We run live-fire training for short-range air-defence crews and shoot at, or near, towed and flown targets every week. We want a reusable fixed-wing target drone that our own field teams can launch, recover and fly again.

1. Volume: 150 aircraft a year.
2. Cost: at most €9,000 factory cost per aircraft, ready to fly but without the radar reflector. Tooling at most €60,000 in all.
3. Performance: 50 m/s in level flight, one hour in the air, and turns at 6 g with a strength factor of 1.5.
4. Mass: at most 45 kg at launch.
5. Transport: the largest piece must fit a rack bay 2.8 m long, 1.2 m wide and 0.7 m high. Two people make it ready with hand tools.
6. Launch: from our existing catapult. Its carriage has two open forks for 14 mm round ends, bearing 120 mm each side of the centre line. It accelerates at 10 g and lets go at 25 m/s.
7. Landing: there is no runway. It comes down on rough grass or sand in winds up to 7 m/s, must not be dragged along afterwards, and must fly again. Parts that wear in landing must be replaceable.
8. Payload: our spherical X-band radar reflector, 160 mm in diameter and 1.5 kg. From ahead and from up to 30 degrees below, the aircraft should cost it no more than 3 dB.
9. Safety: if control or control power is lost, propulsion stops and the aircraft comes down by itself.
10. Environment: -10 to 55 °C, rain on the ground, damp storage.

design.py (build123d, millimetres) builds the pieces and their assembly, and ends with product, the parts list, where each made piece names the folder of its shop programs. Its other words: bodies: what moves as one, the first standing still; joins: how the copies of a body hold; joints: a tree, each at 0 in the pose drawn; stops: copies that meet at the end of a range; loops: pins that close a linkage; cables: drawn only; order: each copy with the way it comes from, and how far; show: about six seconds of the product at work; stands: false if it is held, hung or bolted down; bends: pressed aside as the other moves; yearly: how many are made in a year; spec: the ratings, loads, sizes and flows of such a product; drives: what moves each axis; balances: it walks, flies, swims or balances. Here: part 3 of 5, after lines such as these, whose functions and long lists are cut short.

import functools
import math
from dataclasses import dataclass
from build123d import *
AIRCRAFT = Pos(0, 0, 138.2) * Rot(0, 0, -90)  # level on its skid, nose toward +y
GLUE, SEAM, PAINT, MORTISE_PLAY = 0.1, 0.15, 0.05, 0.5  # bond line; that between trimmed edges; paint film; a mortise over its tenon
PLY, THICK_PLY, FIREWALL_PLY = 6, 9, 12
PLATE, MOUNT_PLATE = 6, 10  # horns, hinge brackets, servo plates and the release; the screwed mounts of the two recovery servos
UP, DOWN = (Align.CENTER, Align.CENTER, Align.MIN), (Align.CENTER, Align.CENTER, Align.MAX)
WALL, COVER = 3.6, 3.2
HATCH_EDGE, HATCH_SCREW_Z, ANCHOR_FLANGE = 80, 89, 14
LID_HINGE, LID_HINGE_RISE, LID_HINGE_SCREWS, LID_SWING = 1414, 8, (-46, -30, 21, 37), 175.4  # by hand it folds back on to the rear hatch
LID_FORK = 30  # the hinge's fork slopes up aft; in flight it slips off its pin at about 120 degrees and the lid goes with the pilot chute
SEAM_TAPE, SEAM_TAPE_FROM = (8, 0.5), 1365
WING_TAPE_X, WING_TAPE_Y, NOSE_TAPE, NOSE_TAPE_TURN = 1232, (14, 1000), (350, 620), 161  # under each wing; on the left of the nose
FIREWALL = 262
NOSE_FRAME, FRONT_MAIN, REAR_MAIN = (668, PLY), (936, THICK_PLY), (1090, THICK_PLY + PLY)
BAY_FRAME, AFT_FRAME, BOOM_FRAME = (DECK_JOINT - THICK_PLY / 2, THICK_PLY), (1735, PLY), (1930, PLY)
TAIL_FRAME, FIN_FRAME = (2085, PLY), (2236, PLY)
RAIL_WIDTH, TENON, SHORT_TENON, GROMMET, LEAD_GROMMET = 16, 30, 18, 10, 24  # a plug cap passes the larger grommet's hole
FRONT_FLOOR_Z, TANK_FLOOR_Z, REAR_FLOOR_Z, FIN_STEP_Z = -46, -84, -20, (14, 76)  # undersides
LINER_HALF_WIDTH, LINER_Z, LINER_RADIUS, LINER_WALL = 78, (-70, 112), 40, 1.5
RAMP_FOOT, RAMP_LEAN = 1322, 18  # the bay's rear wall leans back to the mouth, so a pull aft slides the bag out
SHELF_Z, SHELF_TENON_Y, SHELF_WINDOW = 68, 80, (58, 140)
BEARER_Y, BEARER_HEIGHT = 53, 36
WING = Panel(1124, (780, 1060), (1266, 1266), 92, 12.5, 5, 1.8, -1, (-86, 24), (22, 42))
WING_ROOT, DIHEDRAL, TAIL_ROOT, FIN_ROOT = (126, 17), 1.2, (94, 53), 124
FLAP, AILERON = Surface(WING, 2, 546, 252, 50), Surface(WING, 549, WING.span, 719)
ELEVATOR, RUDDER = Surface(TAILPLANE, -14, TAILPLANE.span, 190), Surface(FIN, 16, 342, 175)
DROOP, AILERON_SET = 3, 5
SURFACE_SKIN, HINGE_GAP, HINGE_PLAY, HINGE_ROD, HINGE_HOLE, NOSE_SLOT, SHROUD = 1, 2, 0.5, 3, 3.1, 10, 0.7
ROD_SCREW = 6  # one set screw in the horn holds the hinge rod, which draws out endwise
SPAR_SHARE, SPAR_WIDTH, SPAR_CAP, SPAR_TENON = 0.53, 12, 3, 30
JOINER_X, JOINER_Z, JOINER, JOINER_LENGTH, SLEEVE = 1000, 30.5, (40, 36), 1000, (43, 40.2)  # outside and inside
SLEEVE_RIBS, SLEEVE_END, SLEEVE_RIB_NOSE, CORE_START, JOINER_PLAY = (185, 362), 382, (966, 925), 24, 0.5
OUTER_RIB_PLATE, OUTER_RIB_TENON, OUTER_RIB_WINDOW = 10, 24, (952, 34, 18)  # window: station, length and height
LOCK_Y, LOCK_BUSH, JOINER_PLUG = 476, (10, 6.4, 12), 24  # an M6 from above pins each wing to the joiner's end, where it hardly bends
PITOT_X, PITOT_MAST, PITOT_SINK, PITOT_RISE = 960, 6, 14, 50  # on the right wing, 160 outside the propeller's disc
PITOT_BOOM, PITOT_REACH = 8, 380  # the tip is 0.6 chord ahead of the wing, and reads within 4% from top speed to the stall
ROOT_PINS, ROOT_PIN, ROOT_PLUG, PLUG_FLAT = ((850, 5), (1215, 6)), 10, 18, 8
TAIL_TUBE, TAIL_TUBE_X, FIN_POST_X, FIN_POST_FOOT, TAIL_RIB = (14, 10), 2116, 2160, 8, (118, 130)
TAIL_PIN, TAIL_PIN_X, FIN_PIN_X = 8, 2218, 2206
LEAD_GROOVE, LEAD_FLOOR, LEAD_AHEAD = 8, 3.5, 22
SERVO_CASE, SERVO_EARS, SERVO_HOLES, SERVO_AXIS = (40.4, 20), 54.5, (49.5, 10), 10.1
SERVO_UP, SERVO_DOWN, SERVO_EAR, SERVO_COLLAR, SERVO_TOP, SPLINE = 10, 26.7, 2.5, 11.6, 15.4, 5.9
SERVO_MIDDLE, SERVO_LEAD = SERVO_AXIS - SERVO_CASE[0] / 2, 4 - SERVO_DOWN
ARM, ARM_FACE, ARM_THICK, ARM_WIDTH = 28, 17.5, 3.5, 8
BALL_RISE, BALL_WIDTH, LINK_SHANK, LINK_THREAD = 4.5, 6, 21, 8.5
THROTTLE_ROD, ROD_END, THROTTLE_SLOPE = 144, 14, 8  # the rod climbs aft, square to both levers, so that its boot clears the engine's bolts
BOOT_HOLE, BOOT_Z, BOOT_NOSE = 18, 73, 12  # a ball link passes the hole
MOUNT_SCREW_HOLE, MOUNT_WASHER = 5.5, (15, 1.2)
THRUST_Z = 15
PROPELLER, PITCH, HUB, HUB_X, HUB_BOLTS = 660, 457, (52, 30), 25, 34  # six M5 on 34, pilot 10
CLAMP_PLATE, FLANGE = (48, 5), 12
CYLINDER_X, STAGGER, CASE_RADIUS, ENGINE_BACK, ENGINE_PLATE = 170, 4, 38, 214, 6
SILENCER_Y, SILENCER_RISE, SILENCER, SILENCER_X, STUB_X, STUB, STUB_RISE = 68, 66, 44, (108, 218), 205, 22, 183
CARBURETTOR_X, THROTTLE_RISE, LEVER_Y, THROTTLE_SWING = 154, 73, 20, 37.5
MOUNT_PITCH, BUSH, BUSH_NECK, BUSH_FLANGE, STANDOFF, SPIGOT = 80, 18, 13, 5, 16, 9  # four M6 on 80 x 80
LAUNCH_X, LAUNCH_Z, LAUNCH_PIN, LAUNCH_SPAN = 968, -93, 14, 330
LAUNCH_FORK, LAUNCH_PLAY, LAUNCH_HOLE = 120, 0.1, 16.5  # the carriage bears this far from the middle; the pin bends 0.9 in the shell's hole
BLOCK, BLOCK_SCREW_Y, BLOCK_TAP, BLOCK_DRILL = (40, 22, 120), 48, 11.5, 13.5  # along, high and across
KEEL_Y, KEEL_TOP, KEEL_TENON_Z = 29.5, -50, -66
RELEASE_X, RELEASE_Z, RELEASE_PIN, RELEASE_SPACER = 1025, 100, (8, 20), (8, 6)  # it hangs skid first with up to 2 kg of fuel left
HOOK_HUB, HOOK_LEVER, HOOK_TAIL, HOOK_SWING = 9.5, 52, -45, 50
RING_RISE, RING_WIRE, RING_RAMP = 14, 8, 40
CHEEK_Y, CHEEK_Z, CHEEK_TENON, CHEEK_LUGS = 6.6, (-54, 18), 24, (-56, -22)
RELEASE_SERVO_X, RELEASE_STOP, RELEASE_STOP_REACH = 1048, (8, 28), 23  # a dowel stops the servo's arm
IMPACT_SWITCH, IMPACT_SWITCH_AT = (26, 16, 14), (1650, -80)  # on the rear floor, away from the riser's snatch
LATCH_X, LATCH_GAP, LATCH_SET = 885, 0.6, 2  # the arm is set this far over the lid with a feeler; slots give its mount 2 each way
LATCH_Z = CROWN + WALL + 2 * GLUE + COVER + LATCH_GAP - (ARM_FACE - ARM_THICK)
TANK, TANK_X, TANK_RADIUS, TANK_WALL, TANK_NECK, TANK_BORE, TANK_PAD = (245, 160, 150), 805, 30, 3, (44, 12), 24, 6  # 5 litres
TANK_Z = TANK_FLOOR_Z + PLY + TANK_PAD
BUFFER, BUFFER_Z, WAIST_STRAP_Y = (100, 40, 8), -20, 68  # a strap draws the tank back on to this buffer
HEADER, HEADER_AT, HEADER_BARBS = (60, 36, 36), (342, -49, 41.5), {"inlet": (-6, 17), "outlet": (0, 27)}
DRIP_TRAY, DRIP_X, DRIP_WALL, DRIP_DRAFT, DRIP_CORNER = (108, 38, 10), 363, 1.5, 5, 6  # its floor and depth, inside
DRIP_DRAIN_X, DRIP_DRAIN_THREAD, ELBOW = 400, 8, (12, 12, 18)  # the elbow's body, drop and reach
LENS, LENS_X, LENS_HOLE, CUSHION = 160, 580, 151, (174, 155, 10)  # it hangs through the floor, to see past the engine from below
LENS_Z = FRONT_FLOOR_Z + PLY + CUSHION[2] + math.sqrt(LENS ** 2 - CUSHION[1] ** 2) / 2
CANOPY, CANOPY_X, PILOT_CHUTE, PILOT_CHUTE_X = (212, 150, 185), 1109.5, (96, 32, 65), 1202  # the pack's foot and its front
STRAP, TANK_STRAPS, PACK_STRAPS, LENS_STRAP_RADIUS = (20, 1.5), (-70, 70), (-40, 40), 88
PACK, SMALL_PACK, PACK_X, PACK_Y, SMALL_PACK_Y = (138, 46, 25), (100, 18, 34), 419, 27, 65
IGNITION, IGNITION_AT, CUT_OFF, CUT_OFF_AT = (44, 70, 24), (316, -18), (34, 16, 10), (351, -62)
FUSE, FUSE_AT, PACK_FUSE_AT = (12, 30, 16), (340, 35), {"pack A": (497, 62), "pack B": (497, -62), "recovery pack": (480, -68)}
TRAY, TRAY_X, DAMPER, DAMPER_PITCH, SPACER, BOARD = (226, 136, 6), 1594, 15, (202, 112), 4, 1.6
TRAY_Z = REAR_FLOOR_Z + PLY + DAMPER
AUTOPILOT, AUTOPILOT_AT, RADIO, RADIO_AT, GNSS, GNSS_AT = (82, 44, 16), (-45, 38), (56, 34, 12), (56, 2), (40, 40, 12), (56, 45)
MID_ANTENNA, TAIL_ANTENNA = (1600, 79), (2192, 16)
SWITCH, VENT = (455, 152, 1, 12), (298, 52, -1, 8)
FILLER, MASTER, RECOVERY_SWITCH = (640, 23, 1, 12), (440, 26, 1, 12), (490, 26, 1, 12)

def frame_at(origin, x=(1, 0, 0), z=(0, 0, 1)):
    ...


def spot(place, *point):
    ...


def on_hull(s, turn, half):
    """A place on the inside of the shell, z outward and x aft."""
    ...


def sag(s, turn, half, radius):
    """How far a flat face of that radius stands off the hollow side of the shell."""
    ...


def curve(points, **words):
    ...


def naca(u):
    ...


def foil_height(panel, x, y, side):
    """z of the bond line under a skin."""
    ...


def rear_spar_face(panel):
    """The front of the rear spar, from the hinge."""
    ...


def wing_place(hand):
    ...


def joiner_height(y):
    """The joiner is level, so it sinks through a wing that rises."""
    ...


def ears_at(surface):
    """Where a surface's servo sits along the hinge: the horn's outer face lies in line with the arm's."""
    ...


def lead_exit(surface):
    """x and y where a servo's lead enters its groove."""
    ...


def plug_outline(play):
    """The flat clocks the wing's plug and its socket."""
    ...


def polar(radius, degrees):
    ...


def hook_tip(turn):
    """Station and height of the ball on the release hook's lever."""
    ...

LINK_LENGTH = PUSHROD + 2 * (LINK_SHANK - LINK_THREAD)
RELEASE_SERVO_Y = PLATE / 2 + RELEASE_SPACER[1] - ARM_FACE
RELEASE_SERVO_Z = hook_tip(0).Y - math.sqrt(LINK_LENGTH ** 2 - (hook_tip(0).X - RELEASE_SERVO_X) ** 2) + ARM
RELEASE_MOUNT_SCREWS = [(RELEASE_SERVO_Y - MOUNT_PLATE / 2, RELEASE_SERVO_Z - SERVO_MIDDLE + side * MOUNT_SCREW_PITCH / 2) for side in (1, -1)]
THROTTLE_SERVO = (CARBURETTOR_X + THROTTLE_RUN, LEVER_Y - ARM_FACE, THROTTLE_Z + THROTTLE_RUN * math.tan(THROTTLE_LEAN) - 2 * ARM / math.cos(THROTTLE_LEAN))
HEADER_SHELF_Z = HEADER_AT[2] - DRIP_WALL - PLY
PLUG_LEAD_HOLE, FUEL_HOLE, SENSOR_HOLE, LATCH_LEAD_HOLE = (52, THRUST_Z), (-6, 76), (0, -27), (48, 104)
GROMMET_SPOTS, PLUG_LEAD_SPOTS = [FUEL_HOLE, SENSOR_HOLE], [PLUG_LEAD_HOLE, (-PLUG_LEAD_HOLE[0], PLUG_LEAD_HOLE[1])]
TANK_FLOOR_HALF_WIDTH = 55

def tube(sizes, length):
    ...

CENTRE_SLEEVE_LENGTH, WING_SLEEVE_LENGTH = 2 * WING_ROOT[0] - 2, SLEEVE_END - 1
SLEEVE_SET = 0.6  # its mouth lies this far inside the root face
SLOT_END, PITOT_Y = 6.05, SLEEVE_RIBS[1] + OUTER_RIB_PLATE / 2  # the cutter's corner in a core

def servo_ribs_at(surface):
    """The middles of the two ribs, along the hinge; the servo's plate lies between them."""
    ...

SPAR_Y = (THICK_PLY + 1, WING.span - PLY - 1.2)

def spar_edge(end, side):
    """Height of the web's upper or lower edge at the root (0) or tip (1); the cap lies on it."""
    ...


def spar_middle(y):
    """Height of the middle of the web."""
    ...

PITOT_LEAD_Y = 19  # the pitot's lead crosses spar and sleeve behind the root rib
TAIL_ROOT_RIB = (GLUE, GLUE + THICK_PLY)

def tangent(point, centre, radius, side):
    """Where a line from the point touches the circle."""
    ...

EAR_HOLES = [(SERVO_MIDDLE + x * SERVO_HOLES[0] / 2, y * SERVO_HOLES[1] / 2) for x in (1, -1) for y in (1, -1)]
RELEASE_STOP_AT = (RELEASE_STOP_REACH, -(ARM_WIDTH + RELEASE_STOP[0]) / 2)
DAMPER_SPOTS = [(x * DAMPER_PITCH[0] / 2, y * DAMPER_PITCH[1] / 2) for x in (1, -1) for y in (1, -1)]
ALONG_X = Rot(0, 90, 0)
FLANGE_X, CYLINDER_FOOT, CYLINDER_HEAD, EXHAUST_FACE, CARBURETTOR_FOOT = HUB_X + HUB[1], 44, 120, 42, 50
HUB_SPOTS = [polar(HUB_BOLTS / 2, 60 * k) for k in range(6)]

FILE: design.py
def make_plug_cap():
    """The spark plug in its screened cap; z points out of the head."""
    with BuildPart() as cap:
        Cylinder(8, 22, align=UP)
        fillet(cap.edges().sort_by(Axis.Z)[-1], 4)
        with Locations(Pos(0, 0, 13) * ALONG_X):
            Cylinder(5, 24, align=UP)
    return cap.part


def make_silencer():
    with BuildPart() as silencer:
        with Locations(Pos(SILENCER_X[0], 0, SILENCER_RISE) * ALONG_X):
            Cylinder(SILENCER / 2, SILENCER_X[1] - SILENCER_X[0], align=UP)
        fillet(silencer.edges().filter_by(GeomType.CIRCLE), 6)
        with Locations((CYLINDER_X, 0, EXHAUST_FACE)):
            Box(28, 19, 10, align=UP)
        with Locations((STUB_X, 0, SILENCER_RISE)):
            Cylinder(STUB / 2, STUB_RISE - SILENCER_RISE, align=UP)
            Cylinder(STUB / 2 - 1, STUB_RISE, align=UP, mode=Mode.SUBTRACT)
    return silencer.part


def make_carburettor():
    with BuildPart() as carburettor:
        with Locations((0, 0, CARBURETTOR_FOOT)):
            Box(36, 30, 42, align=UP)
        with Locations((0, 0, CARBURETTOR_FOOT + 42)):
            Cone(13, 19, 14, align=UP)  # intake bell
            Cone(11, 17.5, 14, align=UP, mode=Mode.SUBTRACT)
        with Locations((0, 0, CARBURETTOR_FOOT + 3)):
            Cylinder(11, 39, align=UP, mode=Mode.SUBTRACT)
        with Locations(Pos(18, FUEL_HOLE[0], FUEL_HOLE[1] - THRUST_Z) * ALONG_X):
            Cylinder(2, 10, align=UP)  # fuel barb
        with Locations(Pos(0, 0, THROTTLE_RISE) * Rot(90, 0, 0)):
            Hole(3.03)
    return carburettor.part


def make_throttle():
    with BuildPart() as throttle:
        with BuildSketch(Plane.ZX.offset(-15)):
            Circle(3)
        extrude(amount=15 + LEVER_Y)
        with Locations(Rot(0, 45 + THROTTLE_SLOPE, 0)):
            Cylinder(10.6, 1)
        with BuildSketch(Plane.ZX.offset(LEVER_Y - 4.8)):
            SlotCenterPoint((-ARM / 2, 0), (0, 0), 9)
            with Locations((-ARM, 0)):
                Circle(1.5, mode=Mode.SUBTRACT)
        extrude(amount=4.8)
    return throttle.part


BLADE = [(20, 34, 18), (45, 38, 15), (80, 49, 11), (130, 58, 9), (190, 56, 7), (250, 46, 5), (300, 33, 3.5), (PROPELLER / 2, 20, 2)]  # radius, chord, thickness


def make_propeller():
    """Right-handed: it turns clockwise seen from behind. z runs aft, the blades lie along y."""
    sections = []
    for radius, chord, thickness in BLADE:
        angle = min(math.degrees(math.atan2(PITCH, 2 * math.pi * radius)), 10 + radius / 2.5, 42)
        runs = [k / 6 for k in range(-6, 7)]
        points = [((0.45 - r * r) * chord, 0, -5 * thickness * (naca(r * r * 0.97) * math.copysign(1, r) + 0.2 * r * r * (1 - r * r)) + thickness / 5) for r in runs]
        sections.append(Pos(0, radius, HUB[1] / 2) * Rot(0, angle, 0) * Face(Wire([curve(points), Edge.make_line(points[-1], points[0])])))
    with BuildPart() as propeller:
        blade = loft(sections, mode=Mode.PRIVATE)
        Cylinder(HUB[0] / 2, HUB[1], align=UP)
        with PolarLocations(0, 2):
            add(blade)
        Hole(5.05)
        with Locations(*HUB_SPOTS):
            Hole(2.6)
    return propeller.part


def make_clamp_plate():
    with BuildPart() as plate:
        Cylinder(CLAMP_PLATE[0] / 2, CLAMP_PLATE[1], align=UP)
        chamfer(plate.edges().sort_by(Axis.Z)[0], 1.5)
        Hole(5.05)
        with Locations(*HUB_SPOTS):
            Hole(2.6)
    return plate.part


def grommet(hole, bore):
    """Slit, so that it goes on after the lead has been drawn through with its ends on."""
    with BuildPart() as part:
        Cylinder(hole / 2 + 2, 2.5, align=UP)
        fillet(part.edges().sort_by(Axis.Z)[-1], 1.5)
        Cylinder(hole / 2 + 0.4, FIREWALL_PLY, align=DOWN)
        Hole(bore / 2)
        Box(hole, 0.2, 3 * FIREWALL_PLY, align=(Align.MIN, Align.CENTER, Align.CENTER), mode=Mode.SUBTRACT)
    return part.part


def make_firewall_grommet():
    return grommet(GROMMET, 6.4)


def make_lead_grommet():
    return grommet(LEAD_GROMMET, 5.4)


def make_throttle_boot():
    """Its flange seats on z = 0, behind the firewall; the rod slides through the lip of its cone."""
    wall, tip, rod = 2, -FIREWALL_PLY - BOOT_NOSE, 2
    outside, inside = BOOT_HOLE / 2 + 0.4, BOOT_HOLE / 2 - wall
    with BuildPart() as boot:
        with BuildSketch(Plane.XZ):
            Polygon((inside, wall), (inside, -FIREWALL_PLY), (rod, tip + 1), (rod, tip), (rod + 1.5, tip), (outside, -FIREWALL_PLY), (outside, 0),
                    (BOOT_HOLE / 2 + wall, 0), (BOOT_HOLE / 2 + wall, wall), align=None)
        revolve(axis=Axis.Z)
    return boot.part


def make_mount_bush():
    """As fitted: the standoff's spigot lets the bolt squeeze its flange from 6 to 5."""
    with BuildPart() as bush:
        Cylinder(BUSH / 2, BUSH_FLANGE, align=UP)
        Cylinder(BUSH_NECK / 2, ENGINE_PLATE / 2, align=DOWN)
        Hole(SPIGOT / 2)
    return bush.part


# ---------------------------------------------------------------- Bought: servos, links and the lid's hinge

def spline_teeth():
    with BuildSketch() as teeth:
        Polygon(*[polar(SPLINE / 2 - 0.3 * (k % 2), 360 * k / 50) for k in range(50)], align=None)
    return teeth.sketch


def make_servo_case():
    with BuildPart() as case:
        with BuildSketch(Plane.XY.offset(-SERVO_DOWN)):
            with Locations((SERVO_MIDDLE, 0)):
                RectangleRounded(*SERVO_CASE, 1)
        extrude(amount=SERVO_DOWN + SERVO_UP)
        with BuildSketch():
            with Locations((SERVO_MIDDLE, 0)):
                RectangleRounded(SERVO_EARS + 1, SERVO_CASE[1], 1.6)
            with Locations(*EAR_HOLES):
                Circle(1.7, mode=Mode.SUBTRACT)  # the bore of the eyelets
        extrude(amount=SERVO_EAR)
        with BuildSketch(Plane.XY.offset(SERVO_UP)):
            Circle(6.5)
            with Locations((-8, 0)):
                Circle(5)
        extrude(amount=SERVO_COLLAR - SERVO_UP)
        with Locations((0, 0, SERVO_COLLAR)):
            Hole(SPLINE / 2 + 0.05, 8)
    return case.part


def make_servo_output():
    with BuildPart() as output:
        with Locations((0, 0, SERVO_COLLAR + 0.5)):
            Cylinder(SPLINE / 2, 8.4, align=DOWN)
        extrude(Pos(0, 0, SERVO_COLLAR + 0.5) * spline_teeth(), amount=SERVO_TOP - SERVO_COLLAR - 0.5)
        with Locations((0, 0, SERVO_TOP)):
            Hole(1.5, 6)
    return output.part


def make_servo_arm():
    with BuildPart() as arm:
        with BuildSketch(Plane.XY.offset(ARM_FACE - ARM_THICK)):
            SlotCenterPoint((ARM / 2, 0), (0, 0), ARM_WIDTH)
        extrude(amount=ARM_THICK)
        with Locations((0, 0, ARM_FACE)):
            Cylinder(5, ARM_FACE - SERVO_COLLAR - 0.6, align=DOWN)
            Hole(1.6)
        extrude(Pos(0, 0, SERVO_TOP) * spline_teeth(), amount=-4, mode=Mode.SUBTRACT)
        with Locations((ARM, 0, ARM_FACE)):
            Hole(1.5)
    return arm.part

def make_ball_link():
    """The eye lies about z, the shank along x."""
    with BuildPart() as link:
        Cylinder(6, 4.5)
        with Locations(Pos(LINK_SHANK, 0, 0) * ALONG_X):
            Cylinder(3, LINK_SHANK - 5, align=DOWN)
            Hole(1.5, 10)
        Sphere(4.03, mode=Mode.SUBTRACT)
    return link.part


def make_link_ball():
    with BuildPart() as ball:
        Sphere(4)
        Box(10, 10, BALL_WIDTH, mode=Mode.INTERSECT)
        with Locations((0, 0, -BALL_RISE)):
            Cylinder(2.6, BALL_RISE, align=UP)  # collar
        Hole(1.55)
    return ball.part


def make_throttle_rod():
    """Glass fibre, so that it carries no ignition noise into the fuselage."""
    with BuildPart() as rod:
        Cylinder(1.5, THROTTLE_ROD, align=DOWN)
        with Locations((0, 0, -THROTTLE_ROD / 2)):
            Cylinder(2, THROTTLE_ROD - 2 * ROD_END)
    return rod.part


HINGE_WIDTH, HINGE_LEAF, KNUCKLE = 36, 3, 4
LID_LEAF_Z = 2 * GLUE + COVER - LID_HINGE_RISE  # underside of the moving leaf, from the axis


def hinge_leaf(z, x, screws, knuckles, lug):
    with BuildPart() as leaf:
        with BuildSketch(Plane.XY.offset(z)):
            with Locations((sum(x) / 2, 0)):
                RectangleRounded(x[1] - x[0], HINGE_WIDTH, 1)
            with Locations(*[(k, 0) for k in screws]):
                Circle(2.25, mode=Mode.SUBTRACT)
        extrude(amount=HINGE_LEAF)
        for start, end in knuckles:
            with BuildSketch(Plane.XZ.offset(start)):
                Circle(KNUCKLE)
                Polygon(*lug, align=None)
            extrude(amount=end - start)
    return leaf.part


def make_hinge_base():
    """With the pin."""
    lug = [(0, -LID_HINGE_RISE), (12, -LID_HINGE_RISE), (3, 1), (-3, 0)]
    with BuildPart() as base:
        add(hinge_leaf(-LID_HINGE_RISE, (0, LID_HINGE_SCREWS[3] + 7), LID_HINGE_SCREWS[2:], ((-17, -11), (11, 17)), lug))
        with Locations(Rot(90, 0, 0)):
            Cylinder(1.5, HINGE_WIDTH - 2)
    return base.part


def make_hinge_leaf():
    """Its knuckle is a fork. With the lid shut the deck keeps it on the pin; once the lid has swung up, it is flung off."""
    lug = [(-12, LID_LEAF_Z + 1), (-6.5, LID_LEAF_Z + 0.5), (0, -3), (0, 3)]
    with BuildPart() as leaf:
        add(hinge_leaf(LID_LEAF_Z, (LID_HINGE_SCREWS[0] - 7, -6), LID_HINGE_SCREWS[:2], ((-10.9, 10.9),), lug))
        with BuildSketch(Plane.XZ):
            SlotCenterPoint(polar(KNUCKLE, LID_FORK), (0, 0), 3.1)
        extrude(amount=HINGE_WIDTH, both=True, mode=Mode.SUBTRACT)
    return leaf.part


# ---------------------------------------------------------------- Bought: parachute, payload, fuel fittings and electrics

def rounded_box(size, radius):
    with BuildPart() as box:
        Box(*size, align=UP)
        fillet(box.edges(), radius)
    return box.part


def make_parachute():
    """Packed to the shape of its bay."""
    length, width, height = CANOPY
    with BuildPart() as pack:
        with BuildSketch(Plane.XZ):
            Polygon((0, 0), (length, 0), (length + height * math.tan(math.radians(RAMP_LEAN)), height), (0, height), align=None)
        extrude(amount=width / 2, both=True)
        fillet(pack.edges(), LINER_RADIUS - 3)
    return pack.part


def make_pilot_chute():
    """Its conical spring, 400 long when free, presses on the shut lid with 50 N.
    The lid is tied to its crown and comes down with it; the lanyard is not drawn"""
    with BuildPart() as chute:
        Cone(PILOT_CHUTE[0] / 2, PILOT_CHUTE[1] / 2, PILOT_CHUTE[2], align=UP)
        fillet(chute.edges().filter_by(GeomType.CIRCLE), 8)
    return chute.part


RING = (32, 32)  # width and height between the middles of its wire; over the hook its bar yields at 7 kN


def make_riser_ring():
    """Its lower bar lies along y through the origin."""
    with BuildPart() as ring:
        with BuildSketch(Plane.YZ, mode=Mode.PRIVATE) as loop:
            with Locations((0, RING[1] / 2)):
                RectangleRounded(*RING, 6)
        path = loop.sketch.faces()[0].outer_wire()
        with BuildSketch(Plane(path @ 0, z_dir=path % 0)):
            Circle(RING_WIRE / 2)
        sweep(path=path)
    return ring.part


def make_radar_lens():
    with BuildPart() as lens:
        Sphere(LENS / 2)
    return lens.part


def strap(inside):
    """A band round a section that lies like a frame."""
    with BuildPart() as band:
        with BuildSketch(Plane.XY.offset(-STRAP[0] / 2)):
            add(inside)
            offset(amount=STRAP[1])
            add(inside, mode=Mode.SUBTRACT)
        extrude(amount=STRAP[0])
    return band.part


def make_tank_strap():
    centre, corner = (TANK[1] / 2 - TANK_RADIUS, TANK_Z + TANK_RADIUS), (TANK_FLOOR_HALF_WIDTH, TANK_FLOOR_Z)
    touch = tangent(corner, centre, TANK_RADIUS, 1)
    with BuildSketch() as inside:
        with Locations((0, TANK_Z + TANK[2] / 2)):
            RectangleRounded(TANK[1], TANK[2], TANK_RADIUS)
        Polygon(corner, (touch.X, touch.Y), (-touch.X, touch.Y), (-corner[0], corner[1]), align=None)
    return strap(inside.sketch)


def make_waist_strap():
    """Lies level round the tank and through the front main frame; it holds the tank when the canopy opens."""
    centre, corner = (TANK_X + TANK[0] / 2 - TANK_RADIUS, TANK[1] / 2 - TANK_RADIUS), (sum(FRONT_MAIN), WAIST_STRAP_Y)
    touch = tangent(corner, centre, TANK_RADIUS, 1)
    with BuildSketch() as inside:
        with Locations((TANK_X, 0)):
            RectangleRounded(*TANK[:2], TANK_RADIUS)
        Polygon(corner, (touch.X, touch.Y), (touch.X, -touch.Y), (corner[0], -corner[1]), align=None)
    return strap(inside.sketch)


def make_header_strap():
    """Goes round the header tank, its drip tray and their shelf."""
    wall = [(DRIP_TRAY[1] / 2 + DRIP_WALL + (z + DRIP_WALL) * math.tan(math.radians(DRIP_DRAFT)), z) for z in (0, DRIP_TRAY[2])]
    touch = tangent(wall[1], (HEADER[1] / 2 - HEADER_RADIUS, HEADER[2] - HEADER_RADIUS), HEADER_RADIUS, 1)
    side = [(HEADER[1] / 2, HEADER_SHELF_Z - HEADER_AT[2]), *wall, (touch.X, touch.Y)]
    with BuildSketch() as inside:
        Polygon(*side, *[(-y, z) for y, z in side[::-1]], align=None)
        RectangleRounded(*HEADER[1:], HEADER_RADIUS, align=(Align.CENTER, Align.MIN))
    return strap(inside.sketch)


HEADER_BARB, HEADER_RADIUS = 12, 6


def make_header_tank():
    """Its non-return valve and air cushion feed the engine while the catapult holds back the petrol in the long hose."""
    with BuildPart() as header:
        add(rounded_box(HEADER, HEADER_RADIUS))
        with Locations(*[Pos(HEADER[0] / 2, *at) * ALONG_X for at in HEADER_BARBS.values()]):
            Cylinder(2.2, HEADER_BARB, align=UP)
    return header.part


def make_lens_strap():
    """Goes over the lens, down through the floor and under the lens."""
    corners = [(LENS_STRAP_RADIUS, z) for z in (FRONT_FLOOR_Z, FRONT_FLOOR_Z + PLY + CUSHION[2])]
    low, high = (tangent(corner, (0, LENS_Z), LENS / 2, side) for corner, side in zip(corners, (-1, 1)))
    side = [(low.X, low.Y), *corners, (high.X, high.Y)]
    with BuildSketch() as inside:
        with BuildLine():
            for hand in (1, -1):
                Polyline(*[(hand * y, z) for y, z in side])
            for touch, way in ((low, -1), (high, 1)):
                ThreePointArc((touch.X, touch.Y), (0, LENS_Z + way * LENS / 2), (-touch.X, touch.Y))
        make_face()
    return strap(inside.sketch)


PACK_Z = FRONT_FLOOR_Z + PLY


def pack_strap(pack):
    with BuildSketch() as inside:
        with Locations((0, FRONT_FLOOR_Z)):
            Rectangle(pack[1], PLY + pack[2], align=(Align.CENTER, Align.MIN))
    return strap(inside.sketch)


def make_main_battery_strap():
    return pack_strap(PACK)


def make_small_battery_strap():
    return pack_strap(SMALL_PACK)


STOPPER_TUBES, STOPPER_TOP = {"feed": (0, 0), "vent": (-7, 3), "fill": (7, 3)}, 16


def make_tank_stopper():
    """Bung with three tubes, drawn as its screw swells it; the feed ends in a weighted felt filter on the tank's floor,
    and the fill tube reaches the floor too, so the filler also empties the tank."""
    floor = TANK_WALL + 1 - TANK[2] - TANK_NECK[1]
    with BuildPart() as stopper:
        Cylinder(16, 3, align=UP)
        Cylinder(TANK_BORE / 2 + 1.5, 12, align=DOWN)
        with Locations((0, 0, floor)):
            Cylinder(8, 22, align=UP)
            Cylinder(3, -floor, align=UP)
        with Locations((*STOPPER_TUBES["fill"], floor)):
            Cylinder(2.2, -floor, align=UP)
        with Locations(*STOPPER_TUBES.values()):
            Cylinder(2.2, STOPPER_TOP, align=UP)
            Hole(1.6)
    return stopper.part


HOSE_SIZE, CLIP, HOSE_GRIP = 6, (0.5, 5), 8  # the clip's band; how far a hose is pushed on


def make_hose_clip():
    """Its ears are left off"""
    return tube((HOSE_SIZE + 2 * CLIP[0], HOSE_SIZE), CLIP[1])


FITTING_BARB = 24


def bulkhead_fitting(thread, flange, outside):
    """Seats on z = 0; its thread and barb point into the fuselage. outside: diameter and height of what stands on the flange."""
    with BuildPart() as fitting:
        Cylinder(flange / 2, 2, align=UP)
        Cylinder(outside[0] / 2, outside[1], align=UP)
        chamfer(fitting.edges().sort_by(Axis.Z)[-1], 0.5)
        Cylinder(thread / 2, 12, align=DOWN)
        Cylinder(2.2, FITTING_BARB, align=DOWN)
    return fitting.part


def make_ignition_switch():
    """Its button is drawn as one with it"""
    with BuildPart() as switch:
        add(bulkhead_fitting(SWITCH[3], 24, (16, 5)))
        Cylinder(5, FITTING_BARB, align=DOWN)
    return switch.part


MASTER_CASE, MASTER_COLLAR, MASTER_TAGS = (33, 30, 20), (17, 3), (11, 8, 6)  # tags: pitch of the poles, each side of the middle, length


def make_master_switch():
    """Its collar seats on z = 0, inside the shell; the lever, which must be pulled to move, is drawn as one with it, lying aft at on"""
    with BuildPart() as switch:
        Cylinder(MASTER[3] / 2, 12, align=UP)
        with Locations(Pos(0, 0, 9) * Rot(0, 12, 0)):
            Cone(2, 2.4, 16, align=UP)
        Cylinder(MASTER_COLLAR[0] / 2, MASTER_COLLAR[1], align=DOWN)
        with Locations((0, 0, -MASTER_COLLAR[1])):
            Box(*MASTER_CASE, align=DOWN)
        with Locations((0, 0, -MASTER_COLLAR[1] - MASTER_CASE[2])):
            with GridLocations(MASTER_TAGS[0], 2 * MASTER_TAGS[1], 3, 2):
                Box(6.3, 0.8, MASTER_TAGS[2], align=DOWN)
    return switch.part


def make_fuel_filler():
    return bulkhead_fitting(FILLER[3], 18, (11, 6))


def make_fuel_vent():
    with BuildPart() as vent:
        add(bulkhead_fitting(VENT[3], 12, (5.5, 18)))
        Hole(1.6)
    return vent.part


def make_drain_screw():
    """Hollow; its flange seats on z = 0, in the drip tray, and its bore takes the key."""
    with BuildPart() as screw:
        Cylinder(ELBOW[0] / 2, 1, align=UP)
        Cylinder(DRIP_DRAIN_THREAD / 2, DRIP_DRAIN_THREAD, align=DOWN)
        add(key_socket(1, 4, DRIP_DRAIN_THREAD + 1), mode=Mode.SUBTRACT)
    return screw.part


def make_drain_elbow():
    """Hangs under z = 0; its barb points along x."""
    body, drop, reach = ELBOW
    with BuildPart() as elbow:
        Cylinder(body / 2, drop + 4, align=DOWN)
        with Locations(Pos(0, 0, -drop) * ALONG_X):
            Cylinder(2.2, reach, align=UP)
            Cylinder(1.6, reach, align=UP, mode=Mode.SUBTRACT)
        Hole(DRIP_DRAIN_THREAD / 2, DRIP_DRAIN_THREAD)
        Hole(2.5, drop + 2)
    return elbow.part


def make_pitot_tube():
    """The skin lies at z = 0. The ports are at the tip of its carbon boom, the sensors in its head, and its lead leaves through the mast."""
    with BuildPart() as pitot:
        with Locations((0, 0, PITOT_RISE)):
            Cylinder(PITOT_MAST / 2, PITOT_RISE + PITOT_SINK, align=DOWN)
        with Locations(Pos(10, 0, PITOT_RISE) * ALONG_X):
            Cylinder(6, 50, align=DOWN)
            fillet(pitot.edges().filter_by(GeomType.CIRCLE).filter_by(lambda edge: edge.radius > 5), 3)
            Cylinder(PITOT_BOOM / 2, PITOT_REACH + 10, align=DOWN)
        fillet(pitot.edges().sort_by(Axis.X)[0], 3)
    return pitot.part


def make_impact_switch():
    return rounded_box(IMPACT_SWITCH, 2)


def make_main_battery():
    return rounded_box(PACK, 2)


def make_small_battery():
    return rounded_box(SMALL_PACK, 2)


def make_ignition_unit():
    return rounded_box(IGNITION, 2)


def make_ignition_cut_off():
    return rounded_box(CUT_OFF, 1)


def make_ignition_fuse():
    return rounded_box(FUSE, 2)


def make_pack_fuse():
    return rounded_box(FUSE, 2)


def make_recovery_fuse():
    return rounded_box(FUSE, 2)


def make_autopilot():
    return rounded_box(AUTOPILOT, 2)


def make_radio():
    return rounded_box(RADIO, 1.5)


def make_satellite_receiver():
    return rounded_box(GNSS, 4)


def make_antenna():
    with BuildPart() as antenna:
        Cylinder(5, 10, align=UP)
        Cone(4, 3, 70, align=UP)
        Cylinder(3, 12, align=DOWN)
    return antenna.part


PLUG_TAIL, SOCKET_LENGTH = 14, 25


def make_wing_plug():
    """z points into the fuselage from the root face."""
    with BuildPart() as plug:
        extrude(Pos(0, 0, -0.3) * plug_outline(0), amount=PLUG_TAIL, dir=(0, 0, -1))
        with Locations((0, 0, -0.3)):
            Cylinder(6, 10, align=UP)
        chamfer(plug.edges().sort_by(Axis.Z)[-1], 1.5)
    return plug.part


def make_wing_socket():
    """Its insert floats 1 each way, and the chamfers find it from 2.5 off."""
    with BuildPart() as socket:
        extrude(Pos(0, 0, 0.3) * plug_outline(0), amount=SOCKET_LENGTH, dir=(0, 0, 1))
        with Locations((0, 0, 0.3)):
            Cylinder(6.2, 10, align=UP, mode=Mode.SUBTRACT)
            Cone(7.2, 6.2, 1, align=UP, mode=Mode.SUBTRACT)
    return socket.part


def make_tray_damper():
    """Waisted gel: on four of 5 N/mm the 0.5 kg tray swings at 32 Hz, and feels a tenth of the engine's 100 to 125 Hz."""
    with BuildPart() as damper:
        Cylinder(DAMPER / 2, DAMPER, align=UP)
        with Locations((0, 0, DAMPER / 2)):
            Torus(DAMPER / 2 + 3, 6, mode=Mode.SUBTRACT)
        Cylinder(2, 10, align=DOWN)
        with Locations((0, 0, DAMPER)):
            Hole(2, 5)
    return damper.part


# ---------------------------------------------------------------- Bought: fasteners

HEADS = {3: (5.5, 2.5), 4: (7, 3), 5: (8.5, 4), 6: (10, 5)}  # ISO 4762: head and key


def key_socket(top, key, depth):
    with BuildPart() as socket:
        with BuildSketch(Plane.XY.offset(top)):
            RegularPolygon(key / 2, 6, major_radius=False)
        extrude(amount=-depth)
    return socket.part


def cap_screw(d, length):
    with BuildPart() as screw:
        Cylinder(HEADS[d][0] / 2, d, align=UP)
        Cylinder(d / 2, length, align=DOWN)
        add(key_socket(d, HEADS[d][1], 0.55 * d), mode=Mode.SUBTRACT)
    return screw.part


def button_screw(d, length):
    with BuildPart() as screw:
        Cylinder(0.95 * d, 0.55 * d, align=UP)
        fillet(screw.edges().sort_by(Axis.Z)[-1], 0.47 * d)
        Cylinder(d / 2, length, align=DOWN)
        add(key_socket(0.55 * d, 0.5 * d + 0.5, 0.35 * d), mode=Mode.SUBTRACT)
    return screw.part


def threaded_rod(d, length, key=0):
    with BuildPart() as rod:
        Cylinder(d / 2, length, align=DOWN)
        if key:
            add(key_socket(0, key, 2), mode=Mode.SUBTRACT)
    return rod.part


def nut(d, flats, height):
    with BuildPart() as part:
        with BuildSketch():
            RegularPolygon(flats / 2, 6, major_radius=False)
        extrude(amount=height)
        Hole(d / 2)
    return part.part


def make_propeller_nut():
    with BuildPart() as dome:
        add(nut(10, 16, 8))
        with Locations((0, 0, 8)):
            Cylinder(7.6, 12, align=UP)
        fillet(dome.edges().sort_by(Axis.Z)[-1], 7.3)
        Cylinder(5, 12, align=UP, mode=Mode.SUBTRACT)
    return dome.part


def make_lock_nut():
    with BuildPart() as part:
        add(nut(6, 10, 5.2))
        Cylinder(4.5, 7, align=UP)
        Hole(3)
    return part.part


def make_anchor_nut():
    """Its dome keeps the screw's hole from passing the gasket by."""
    with BuildPart() as anchor:
        Cylinder(ANCHOR_FLANGE / 2, 1, align=UP)
        Cylinder(3.5, 10, align=UP)
        fillet(anchor.edges().sort_by(Axis.Z)[-1], 2)
        Cylinder(2, 8.5, align=UP, mode=Mode.SUBTRACT)
    return anchor.part


WASHER = 1.6


def dowel(d, length):
    with BuildPart() as pin:
        Cylinder(d / 2, length, align=UP)
        chamfer(pin.edges().filter_by(GeomType.CIRCLE), 0.8)
    return pin.part


# ---------------------------------------------------------------- Where each copy stands, what holds it, and when it goes in

PLACES, BODIES, JOINS, JOINTS, LOOPS, STOPS, DRIVES, CABLES = {}, {"airframe": []}, [], [], [], [], [], []
AFT, FORWARD, ABOVE, BELOW = (1, 0, 0), (-1, 0, 0), (0, 0, 1), (0, 0, -1)
FLIP = Rot(180, 0, 0)
HANDS = {1: "right", -1: "left"}
WIRE, RED_WIRE, HOSE = "black rubber", "red rubber", "yellow rubber"


def world(place, point=(0, 0, 0)):
    return [round(v, 3) for v in (AIRCRAFT * place * Pos(point)).position]


def heading(place, way=ABOVE):
    return [round(v, 5) for v in ((AIRCRAFT * place * Pos(way)).position - (AIRCRAFT * place).position).normalized()]


class Stage:
    """A run of assembly steps, on the airframe or on the bench. Places and ways are given in its own axes."""

    def __init__(self, name, origin=Location()):
        self.name, self.origin, self.steps = name, origin, []

    def put(self, piece, place=Location(), body="", **joins):
        PLACES.setdefault(piece, []).append(AIRCRAFT * self.origin * place)
        copy = f"{piece}-{len(PLACES[piece])}"
        if body:
            BODIES.setdefault(body, []).append(copy)
        for kind, others in joins.items():
            join(copy, others, kind)
        return copy

    def fit(self, copies, way=None, travel=0, **words):
        move = {"from": heading(self.origin, way), "travel": travel} if way else {}
        self.steps.append({"put": copies, **move, **words})

    def steer(self, copies, *moves):
        """Round corners: the moves lead from its place to the outside."""
        self.fit(copies, path=[[round(v * Vector(move).length, 2) for v in heading(self.origin, move)] for move in moves])

    def add(self, piece, place=Location(), way=None, travel=0, body="", **joins):
        copy = self.put(piece, place, body, **joins)
        self.fit([copy], way, travel)
        return copy

    def insert(self, piece, place, travel, body="", **joins):
        """A screw, nut or the like, which comes in along its own z."""
        return self.add(piece, place, (place * Pos(ABOVE)).position - place.position, travel, body, **joins)

    def tie(self, piece, place, others):
        self.fit([self.put(piece, place, tie=others)], in_place="tied")

    def take(self, bench):
        self.steps.append({"group": bench.name, "steps": bench.steps})
        return ["@" + bench.name]

    def mount(self, bench, way, travel):
        self.fit(self.take(bench), way, travel)


def join(copy, others, kind="glue"):
    JOINS.extend([copy, other, kind] for other in ([others] if isinstance(others, str) else others))


def hinge(name, moves, place, on="airframe", way=ABOVE, **words):
    JOINTS.append({"name": name, "type": "hinge", "on": on, "moves": moves, "at": world(place), "axis": heading(place, way), **words})


def servo_drive(joint, servo, ratio=1):
    """3.2 N m at stall, a third of it for good, 460 degrees a second; ratio is that of the linkage at neutral."""
    DRIVES.append({"joint": joint, "by": servo, "rated": round(1.1 * ratio, 1), "peak": round(3.2 * ratio, 1), "speed": round(460 / ratio)})


def cable(d, finish, *corners, origin=Location()):
    """Straight runs through the corners, joined by bends."""
    points, through = [Vector(p) for p in corners], []
    for k, (a, b) in enumerate(zip(points, points[1:])):
        way, cut = (b - a).normalized(), min(5 * d, (b - a).length / (2 if 0 < k < len(points) - 2 else 1))
        for p in (a + way * (cut if k else 0), b - way * (cut if k < len(points) - 2 else 0)):
            if not through or (p - through[-1][0]).length > 0.5:
                through.append((p, way))
    CABLES.append({"d": d, "finish": finish, "through": [["airframe", world(origin, p), heading(origin, way)] for p, way in through]})


def across(station):
    """The place of a frame."""
    return frame_at((station, 0, 0), (0, 1, 0), AFT)


def upright(origin, along, thickness):
    """The place of a plate that stands on edge, by its middle plane."""
    return frame_at(origin, along, Vector(along).cross(Vector(ABOVE))) * Pos(0, 0, -thickness / 2)


def servo_on_plate(name, place, plate, turn, body, face=1, thickness=PLATE, screw="Servo screw, thread lock"):
    """A servo screwed to its plate on the bench. place: the underside of the ears; turn: where the arm points."""
    bench = Stage(name + " servo", place)
    seat = bench.add(plate, Pos(0, 0, -thickness) if face > 0 else FLIP)
    servo = [bench.put("Servo case"), bench.put("Servo output", Rot(0, 0, turn), body)]
    bench.fit(servo, ABOVE, 35)
    for x, y in EAR_HOLES:
        bench.insert(screw, Pos(x, y, SERVO_EAR), 20)
    return bench, seat, servo


def fit_arm(stage, place, body):
    arm = stage.insert("Servo arm", place, 10, body)
    stage.insert("Servo arm screw, thread lock", place * Pos(0, 0, ARM_FACE), 10, body)
    return arm


def screw_mount(stage, screw, frame, spots):
    """From behind a frame, into the edge of a servo's mount."""
    for y, z in spots:
        seat = across(sum(frame)) * Pos(y, z)
        stage.insert("Mount washer", seat, 5)
        stage.insert(screw, seat * Pos(0, 0, MOUNT_WASHER[1]), 30)


def fit_pushrod(stage, name, rod, arm_tip, horn_tip, bodies, *moves, horn_screw="Link screw, thread lock", boot=None):
    """A rod with two ball links, set to length on the bench. The tips are places on the faces of arm and horn; boot is the place of one."""
    reach = horn_tip.position - arm_tip.position
    line = frame_at(arm_tip.position, reach, spot(arm_tip, *ABOVE) - arm_tip.position) * Pos(0, 0, BALL_RISE)
    bench, body = Stage(name + " pushrod", stage.origin * line), name + " pushrod"
    ends = (Location(), Pos(reach.length, 0, 0) * Rot(0, 0, 180))
    bench.add(rod, Pos(reach.length - LINK_SHANK + LINK_THREAD, 0, 0) * ALONG_X, body=body)
    if boot:
        bench.add("Throttle boot", line.inverse() * boot, FORWARD, 90, press="Firewall-1")
    for end, owner, outward in zip(ends, bodies, (FORWARD, AFT)):
        bench.add("Jam nut", end * Pos(LINK_SHANK, 0, 0) * ALONG_X, outward, 15, body)
        bench.fit([bench.put("Ball link", end, body), bench.put("Link ball", end, owner)], outward, 15)
    stage.steer(stage.take(bench), *moves)
    for end, owner, screw in zip(ends, bodies, ("Link screw, thread lock", horn_screw)):
        stage.insert(screw, line * end * Pos(0, 0, BALL_WIDTH / 2), 25, owner)
    hinge(body, body, bench.origin, on=bodies[0])
    LOOPS.append({"between": [body, bodies[1]], "at": world(bench.origin * ends[1]), "axis": heading(bench.origin)})


def fit_servo_ribs(stage, kind, surface, hand, foam):
    panel = surface.panel
    aft = (math.cos(panel.sweep), -hand * math.sin(panel.sweep), 0)
    spots = [panel.plan(along, 0) for along in servo_ribs_at(surface)]
    return [stage.add(kind.capitalize() + " servo rib", upright((x, hand * y, 0), aft, PLY), aft, 150, glue=foam) for x, y in spots]


def hang_surface(stage, name, kind, surface, hand, spar, servo_ribs, setting, travel):
    """Brackets, surface, servo and pushrod. Positive angles move the trailing edge toward the servo's side."""
    panel, title = surface.panel, kind.capitalize()
    family, s, c = "Wing" if panel is WING else "Tail", math.sin(panel.sweep), math.cos(panel.sweep)
    outboard, outward, aft = (s, hand * c, 0), (0, 0, panel.side), (c, -hand * s, 0)
    line = frame_at((panel.hinge[0], 0, panel.camber), aft, outboard)
    out = -panel.side * hand  # the servo's side along the hinge frame's y
    lying = (Location() if out > 0 else FLIP) * Pos(0, 0, -PLATE / 2)
    for along in surface.brackets:
        stage.add(family + " hinge bracket", line * Pos(0, 0, along) * lying, aft, 25, glue=spar)

    turned = line * Rot(0, 0, out * setting)
    bench = Stage(name, stage.origin * turned)
    shell_ = bench.add(title + " skin", body=name)
    horn_ = bench.add(family + " horn", Pos(0, 0, surface.horn) * lying, FORWARD, 100, name, glue=shell_)
    fillings = [bench.add(title + piece, Location(), way, surface.end - surface.start, name, glue=[shell_, horn_])
                for piece, way in ((" inner core", BELOW), (" core", ABOVE))]
    if surface is RUDDER:
        for piece, way in (("Rudder foot", BELOW), ("Rudder tip", ABOVE)):
            bench.add(piece, Location(), way, 20, name, glue=shell_)
    else:
        for z, way, filling in zip((surface.start, surface.end - PLY), (BELOW, ABOVE), fillings):
            bench.add("Wing end rib" if panel is WING else "Elevator end rib", Pos(0, 0, z), way, 20, name, glue=[shell_, filling])
    stage.mount(bench, aft, 40)
    stage.add(title + " hinge rod", line, outboard, surface.end - surface.start + 40, name)
    stage.insert("Hinge rod set screw, thread lock", turned * frame_at((0, -out * (HINGE_ROD / 2 + ROD_SCREW), surface.horn), z=(0, -out, 0)), 15, name)

    axis, ball = Vector(panel.servo), Vector(panel.horn).rotate(Axis.Z, setting)
    reach = ball - axis
    turn = math.degrees(math.atan2(reach.Y, reach.X) + math.acos((ARM ** 2 + reach.length ** 2 - LINK_LENGTH ** 2) / (2 * ARM * reach.length)))
    ears = line * Pos(axis.X, out * axis.Y, ears_at(surface)) * Rot(0, 0, 180)
    arm, arm_body = Rot(0, 0, out * turn + 180), name + " servo"
    bench, seat, servo = servo_on_plate(name, stage.origin * ears, "Servo plate", out * turn + 180, arm_body, -out)
    fit_arm(bench, arm, arm_body)
    stage.mount(bench, outward, 40)
    join(seat, servo_ribs)
    horn_tip = line * Pos(ball.X, out * ball.Y, surface.horn + PLATE / 2)
    fit_pushrod(stage, name, "Pushrod", ears * arm * Pos(ARM, 0, ARM_FACE), horn_tip, (arm_body, name), (0, 0, 30 * panel.side))
    hinge(name, name, stage.origin * line * Pos(0, 0, surface.horn), way=(0, 0, out), range=travel)
    hinge(arm_body, arm_body, stage.origin * ears)
    servo_drive(name, servo, panel.horn[1] / ARM)


def servo_lead(surface, lane):
    """From the servo's case into the groove and 25 along it toward the root, in the panel's axes."""
    panel, (x, y) = surface.panel, lead_exit(surface)
    low, high = (panel.camber + panel.side * out for out in (LEAD_FLOOR + 1.5, panel.servo[1] - 4))
    return [(*panel.plan(ears_at(surface) + SERVO_LEAD, panel.servo[0] - SERVO_AXIS), high), (x + lane, y, high), (x + lane, y - 25, low)]


def build_wing(hand):
    name = HANDS[hand]
    title, wing, outboard = name.capitalize() + " wing", Stage(name + " wing", wing_place(hand)), (0, hand, 0)
    level = wing.origin.inverse()

    def rib(y, thickness):
        return upright((0, hand * (y + thickness / 2), 0), AFT, thickness)

    def inboard(x, z, y=0):
        """On the root face, level and pointing into the fuselage."""
        return level * frame_at(spot(wing.origin, x, 0, z), z=(0, -hand, 0)) * Pos(0, 0, -y)

    root = wing.add("Root rib", rib(0, THICK_PLY))
    slide = spot(level, *outboard) - level.position
    for x, z in ROOT_PINS:
        wing.add("Root pin", inboard(x, z, THICK_PLY + 0.15), slide, 45, glue=root)
    wing.add("Wing plug", inboard(lead_exit(FLAP)[0], 0), slide, 30, glue=root)
    ends = [Vector(WING.station(y, SPAR_SHARE), hand * y, 0) for y in SPAR_Y]
    web = wing.add("Spar web", upright(ends[0], ends[1] - ends[0], SPAR_WIDTH), outboard, 20, glue=root)
    caps = {}
    for side in (1, -1):
        a, b = (p + Vector(0, 0, spar_edge(end, side)) for end, p in enumerate(ends))
        normal = (b - a).cross(Vector(0, 0, side).cross(b - a))
        caps[side] = wing.add("Spar cap", frame_at(a, b - a, normal) * Pos(0.5, 0, 0), (0, 0, side), 20, glue=web)
    ribs = [wing.add(piece, rib(y, thickness), FORWARD, 30, glue=web)
            for piece, y, thickness in zip(("Inner sleeve rib", "Outer sleeve rib"), SLEEVE_RIBS, (THICK_PLY, OUTER_RIB_PLATE))]
    hole_up = inboard(JOINER_X, joiner_height(0), WING_SLEEVE_LENGTH + SLEEVE_SET) * Rot(0, 0, 90 - 90 * hand)
    sleeve = wing.add("Wing sleeve", hole_up, -slide, 390, glue=[root, *ribs])
    wing.insert("Sleeve cap", level * frame_at((JOINER_X, hand * (JOINER_LENGTH / 2 + JOINER_PLAY), JOINER_Z), z=outboard), 20, glue=sleeve)
    cores = [wing.add(f"{title} {piece} core", Location(), way, 100, glue=web) for piece, way in (("front", FORWARD), ("rear", AFT))]
    tip = wing.add("Wing tip rib", rib(WING.span - PLY, PLY), outboard, 20, glue=cores)
    flap_ribs, aileron_ribs = (fit_servo_ribs(wing, kind, surface, hand, cores[1]) for kind, surface in (("flap", FLAP), ("aileron", AILERON)))
    spar = wing.add("Wing rear spar", upright((WING.hinge[0] + rear_spar_face(WING) + THICK_PLY / 2, 0, 0), outboard, THICK_PLY), AFT, 20,
                    glue=[cores[1], root, tip, *flap_ribs, *aileron_ribs])
    skins = [wing.add(f"{title} {piece} skin", Location(), (0, 0, side), 60, glue=[*cores, caps[side], root, *ribs, *flap_ribs, *aileron_ribs, tip, spar])
             for piece, side in (("upper", 1), ("lower", -1))]
    join(*skins)
    front, rear = (Vector(x, hand * sum(WING_TAPE_Y) / 2, min(foil_height(WING, x, y, -1) for y in range(*WING_TAPE_Y, 50)) - WING.skin - 2 * GLUE)
                   for x in (WING_TAPE_X - SEAM_TAPE[0] / 2, WING_TAPE_X + SEAM_TAPE[0] / 2))
    wing.add("Wing tape", frame_at((front + rear) / 2, rear - front, (0, 1, 0)), BELOW, 20, glue=skins[1])
    wing.insert("Wing screw bush", level * Pos(JOINER_X, hand * LOCK_Y, JOINER_Z + JOINER[0] / 2), 20, glue=sleeve)
    hang_surface(wing, name + " flap", "flap", FLAP, hand, spar, flap_ribs, DROOP, [-5, 30])
    roll = hand * AILERON_SET
    hang_surface(wing, name + " aileron", "aileron", AILERON, hand, spar, aileron_ribs, DROOP + roll, [-20 - roll, 20 - roll])
    for surface, lane in ((FLAP, 1.7), (AILERON, -1.7)):
        way = servo_lead(surface, lane)
        cable(3, WIRE, *[(x, hand * y, z) for x, y, z in (*way, (way[-1][0], PLUG_TAIL, way[-1][2]))], origin=wing.origin)
    if hand > 0:
        seat, middle = foil_height(WING, PITOT_X, PITOT_Y, 1) + GLUE + WING.skin, spar_middle(PITOT_Y)
        wing.insert("Pitot tube", Pos(PITOT_X, PITOT_Y, seat), 25, glue=ribs[1])
        y, web_x, plug_x = PITOT_LEAD_Y, WING.station(PITOT_LEAD_Y, SPAR_SHARE), lead_exit(FLAP)[0]
        cable(3, WIRE, (PITOT_X, PITOT_Y, seat - PITOT_SINK), (PITOT_X, PITOT_Y, middle), (PITOT_X + 1, PITOT_Y - 20, middle), (PITOT_X + 1, y, middle),
              (JOINER_X - 22, y, -13), (JOINER_X + 16, y, -13), (web_x - 15, y, spar_middle(y)), (plug_x - 14, y, spar_middle(y)), (plug_x - 3, PLUG_TAIL, 4),
              origin=wing.origin)
    return wing


def build_tail_panel(name, place, surface, hand, family, pieces, kind, travel):
    """pieces: the core, the skin on the servo's side, the other skin and the root fairing."""
    panel, bench = surface.panel, Stage(name, place)
    s, c = math.sin(panel.sweep), math.cos(panel.sweep)

    def rib(piece, y, way, travel):
        return bench.add(f"{family} {piece} rib", upright((0, hand * sum(y) / 2, 0), AFT, y[1] - y[0]), way, travel, glue=foam)

    foam = bench.add(pieces[0])
    root, outer = rib("root", TAIL_ROOT_RIB, (0, -hand, 0), 20), rib("outer", TAIL_RIB, AFT, 160)
    tip = rib("tip", (panel.span - PLY, panel.span), (0, hand, 0), 20)
    servo_ribs = fit_servo_ribs(bench, kind, surface, hand, foam)
    x, y = panel.plan(0, rear_spar_face(panel) + THICK_PLY / 2)
    spar = bench.add(family + " rear spar", upright((x, hand * y, 0), (s, hand * c, 0), THICK_PLY), (c, -hand * s, 0), 20,
                     glue=[foam, *servo_ribs, *[root, outer] * (not panel.sweep)])
    skins = [bench.add(piece, Location(), (0, 0, side), 30, glue=[foam, root, outer, *servo_ribs, tip, spar])
             for piece, side in zip(pieces[1:], (panel.side, -panel.side))]
    join(*skins)
    fairing = bench.add(pieces[3], Location(), (0, -hand, 0), 20, glue=root)
    hang_surface(bench, kind if surface is RUDDER else f"{HANDS[hand]} {kind}", kind, surface, hand, spar, servo_ribs, 0, [-travel, travel])
    return bench, root, outer, fairing


def build_release():
    """Hook, ring and cheeks, standing in the anchor shelf."""
    bench = Stage("release", upright((RELEASE_X, 0, RELEASE_Z), AFT, 0))
    bench.add("Release hook", Pos(0, 0, -PLATE / 2), body="release hook")
    bench.add("Riser ring", Pos(0, RING_RISE) * Rot(-90, 0, 0), (1, -0.1, 0), 40, "riser ring")
    hinge("riser ring", "riser ring", Pos(RELEASE_X, 0, RELEASE_Z + RING_RISE), way=(0, 1, 0), slack=True)
    cheeks = [bench.add("Release cheek", Pos(0, 0, hand * CHEEK_Y - PLATE / 2), (0, -1, 0), 90) for hand in HANDS]
    bench.insert("Release pin", Pos(0, 0, -RELEASE_PIN[1] / 2), 30, press=cheeks)
    hinge("release hook", "release hook", bench.origin)
    shelf = bench.add("Anchor shelf", bench.origin.inverse() * Pos(0, 0, SHELF_Z), (0, -1, 0), 40, glue=cheeks)
    return bench, cheeks, shelf


def release_arm(turn):
    """How far the release servo's arm has left its stop with the hook at that angle; it unfolds by way of the front."""
    reach = hook_tip(turn) - Vector(RELEASE_SERVO_X, RELEASE_SERVO_Z)
    fold = math.acos((ARM ** 2 + reach.length ** 2 - LINK_LENGTH ** 2) / (2 * ARM * reach.length))
    return 180 + math.degrees(math.atan2(reach.X, reach.Y) - fold)


THROTTLE_EARS = frame_at(THROTTLE_SERVO, AFT, (0, 1, 0))

RELEASE_EARS = frame_at((RELEASE_SERVO_X, RELEASE_SERVO_Y, RELEASE_SERVO_Z), BELOW, (0, 1, 0))
RELEASE_SWING = round(release_arm(HOOK_SWING))
LATCH_EARS = frame_at((LATCH_X, 0, LATCH_Z))
DRIP_DRAIN = frame_at((DRIP_DRAIN_X, *HEADER_AT[1:]), (0, -1, 0))
DRAIN_BARB = DRIP_DRAIN * Pos(ELBOW[2], 0, -DRIP_WALL - ELBOW[1]) * ALONG_X
TRAY_TOP = Pos(TRAY_X, 0, TRAY_Z + TRAY[2])
STOPPER = Pos(TANK_X, 0, TANK_Z + TANK[2] + TANK_NECK[1])
ENGINE = Pos(0, 0, THRUST_Z)
CARBURETTOR_BARB = across(CARBURETTOR_X + 28) * Pos(*FUEL_HOLE)
HEADER_TIPS = {name: Pos(*HEADER_AT) * Pos(HEADER[0] / 2 + HEADER_BARB, *at) * ALONG_X for name, at in HEADER_BARBS.items()}


def switch_seat(fitting):
    return on_hull(*fitting[:3]) * Pos(0, 0, -sag(*fitting[:3], MASTER_COLLAR[0] / 2))


def build_skeleton(line):
    """Frames and floors are tenoned together from the nose aft; the rails then tie them, and the lower shell goes on."""
    firewall = line.add("Firewall", across(FIREWALL))
    for y, z in GROMMET_SPOTS:
        line.insert("Firewall grommet", across(FIREWALL) * Pos(y, z) * FLIP, 15, press=firewall)
    bench, tab, servo = servo_on_plate("throttle", THROTTLE_EARS, "Servo tab", -90 - THROTTLE_SLOPE, "throttle servo", face=-1)
    fit_arm(bench, Rot(0, 0, -90 - THROTTLE_SLOPE), "throttle servo")
    line.mount(bench, AFT, 20)
    join(tab, firewall)
    hinge("throttle servo", "throttle servo", THROTTLE_EARS)
    servo_drive("throttle", servo)
    floor = line.add("Front floor", Pos(0, 0, FRONT_FLOOR_Z), AFT, 20, glue=firewall)
    line.add("Lens cushion", Pos(LENS_X, 0, PACK_Z), ABOVE, 20, glue=floor)
    nose = line.add("Nose frame", across(NOSE_FRAME[0]), AFT, 20, glue=floor)
    tank_floor = line.add("Tank floor", Pos(0, 0, TANK_FLOOR_Z), AFT, 20, glue=nose)
    line.add("Tank pad", Pos(TANK_X, 0, TANK_FLOOR_Z + PLY), ABOVE, 20, glue=tank_floor)
    beam = line.add("Skid beam", Location(), BELOW, 50, glue=[nose, tank_floor])

    bench = Stage("front main frame")
    front = bench.add("Front main frame", across(FRONT_MAIN[0]))
    bench.insert("Tank buffer", across(FRONT_MAIN[0]) * Pos(0, BUFFER_Z) * FLIP, 20, glue=front)
    block = bench.add("Launch block", upright((sum(FRONT_MAIN), 0, LAUNCH_Z), AFT, 0), AFT, 20)
    for hand in HANDS:
        seat = across(FRONT_MAIN[0]) * Pos(hand * BLOCK_SCREW_Y, LAUNCH_Z) * FLIP
        bench.insert("Large washer", seat, 10)
        bench.insert("Launch block bolt, thread lock", seat * Pos(0, 0, WASHER), 25)
    keels = [bench.add(f"{name.capitalize()} keel", upright((0, hand * (KEEL_Y - FIREWALL_PLY / 2), 0), AFT, 0), AFT, 60, glue=[front, block])
             for hand, name in HANDS.items()]
    line.mount(bench, AFT, 130)
    join(front, [tank_floor, beam])

    bench, cheeks, shelf = build_release()
    line.mount(bench, AFT, 20)
    bench = Stage("rear main frame")
    rear = bench.add("Rear main frame", across(REAR_MAIN[0]))
    backing = bench.insert("Frame doubler", across(REAR_MAIN[0] + THICK_PLY), 20, glue=rear)
    line.mount(bench, AFT, 100)
    for frame in (front, rear, backing):
        join(frame, [shelf, *cheeks, *keels * (frame is not front)])
    bench, mount, servo = servo_on_plate("release", RELEASE_EARS, "Release mount", 0, "release servo", thickness=MOUNT_PLATE)
    stop = bench.insert("Release stop", Pos(*RELEASE_STOP_AT, -MOUNT_PLATE), 15, press=mount)
    STOPS.append({"joint": "release", "at": 0, "between": [fit_arm(bench, Location(), "release servo"), stop]})
    line.steer(line.take(bench), (0, 46.5, 0), (0, 0, 220))
    screw_mount(line, "Release mount screw, thread lock", REAR_MAIN, RELEASE_MOUNT_SCREWS)
    lever = frame_at((hook_tip(0).X, PLATE / 2, hook_tip(0).Y), z=(0, 1, 0))
    line.insert("Release spacer", lever, 20, "release hook")
    fit_pushrod(line, "release", "Pushrod", RELEASE_EARS * Pos(ARM, 0, ARM_FACE), lever * Pos(0, 0, RELEASE_SPACER[1]),
                ("release servo", "release hook"), (0, 42, 0), (0, 0, -12), (0, 80, 0), horn_screw="Release drive screw, thread lock")
    hinge("release", "release servo", RELEASE_EARS, range=[0, RELEASE_SWING])
    servo_drive("release", servo)

    liner = line.add("Bay liner", across(sum(REAR_MAIN)), AFT, 20, glue=backing)
    lean = math.radians(RAMP_LEAN)
    line.add("Bay ramp", frame_at((RAMP_FOOT, 0, LINER_Z[0]), (0, -1, 0), (-math.cos(lean), 0, math.sin(lean))), ABOVE, 200, glue=liner)
    bay = line.add("Bay frame", across(BAY_FRAME[0]), AFT, 20, glue=liner)
    rear_floor = line.add("Rear floor", Pos(0, 0, REAR_FLOOR_Z), AFT, 20, glue=bay)
    aft = line.add("Aft frame", across(AFT_FRAME[0]), AFT, 20, glue=rear_floor)
    frames = [firewall, nose, front, rear, backing, bay, aft]
    rails = [line.add("Seam rail", Pos(0, 0, -PLY / 2), (0, 1, 0), 60, glue=frames)]
    frames.append(line.add("Boom frame", across(BOOM_FRAME[0]), (0, -1, 0), 40, glue=rails))
    bench = Stage("tail box")
    tail = bench.add("Tail frame", across(TAIL_FRAME[0]))
    steps = [bench.add("Fin step", Pos(0, 0, z), AFT, 20, glue=tail) for z in FIN_STEP_Z]
    fit_antenna(bench, Pos(*TAIL_ANTENNA, FIN_STEP_Z[0]) * FLIP, 14)
    bearers = [bench.add("Tail bearer", upright((0, hand * BEARER_Y, TAIL_ROOT[1]), AFT, PLY), AFT, 20, glue=tail) for hand in HANDS]
    frames += [tail, bench.add("Fin frame", across(FIN_FRAME[0]), AFT, 20, glue=[*steps, *bearers])]
    spigots = [bench.insert(piece, Pos(x, 0, FIN_POST_FOOT), 100, glue=steps) for piece, x in (("Fin post", FIN_POST_X), ("Fin pin", FIN_PIN_X))]
    line.mount(bench, (0, -1, 0), 40)
    join(rails[0], frames[-2:])
    rails.append(line.add("Seam rail", Pos(0, 0, PLY / 2) * FLIP, (0, -1, 0), 60, glue=frames))
    strips = [line.add(f"{name.capitalize()} seam strip", Location(), (0, hand, 0), 60, glue=[rail, *frames[1:]])
              for (hand, name), rail in zip(HANDS.items(), rails)]
    doublers = {hand: line.add(f"{name.capitalize()} root doubler", wing_place(hand) * Rot(90, 0, 0), (0, hand, 0), 40, glue=[front, rear, backing, rail])
                for (hand, name), rail in zip(HANDS.items(), rails)}
    strips.append(line.add("Deck strip", Location(), ABOVE, 150, glue=bay))
    fit_antenna(line, Pos(*MID_ANTENNA, REAR_FLOOR_Z + PLY), 20)
    for x, y in DAMPER_SPOTS:
        line.insert("Tray damper", Pos(TRAY_X + x, y, REAR_FLOOR_Z + PLY), 20)
        line.insert("Damper nut, thread lock", Pos(TRAY_X + x, y, REAR_FLOOR_Z) * FLIP, 10)

    bench = Stage("lower shell")
    belly = bench.add("Lower shell")
    skid_ = bench.add("Belly skid", Location(), BELOW, 40, glue=belly)
    bench.fit([bench.put("Crush wedge", glue=[belly, skid_])], in_place="poured")
    fit_through_shell(bench, "Fuel vent", VENT)
    fit_clip(bench, barb(VENT))
    line.mount(bench, BELOW, 150)
    join(belly, [*frames, *strips[:2], *keels, beam, floor])
    line.insert("Launch pin", frame_at((LAUNCH_X, -LAUNCH_SPAN / 2, LAUNCH_Z), z=(0, 1, 0)), LAUNCH_SPAN)
    for hand in HANDS:
        top = across(sum(FRONT_MAIN) + BLOCK[0] - LAUNCH_PLAY / 2) * Pos(hand * BLOCK_SCREW_Y, LAUNCH_Z)
        line.steer([line.put("Launch pin set screw, thread lock", top)], (70, 0, 0), (0, 0, 250))
    return belly, frames, strips, doublers, shelf, bearers, spigots


def fit_antenna(stage, place, travel):
    stage.insert("Antenna", place, travel)
    stage.insert("Antenna nut, thread lock", place * Pos(0, 0, -PLY) * FLIP, 10)


def fit_through_shell(stage, piece, fitting):
    """Flange and nut are bedded in sealant, which also locks the nut: thread lock would crack the shell. The sealant is not drawn"""
    place, corner = on_hull(*fitting[:3]), {8: 7.5, 12: 10.4}[fitting[3]]
    stage.insert(piece, place * Pos(0, 0, WALL), 35)
    stage.insert(f"Bulkhead nut M{fitting[3]}", place * Pos(0, 0, -sag(*fitting[:3], corner)) * FLIP * Rot(0, 0, 90), 25)
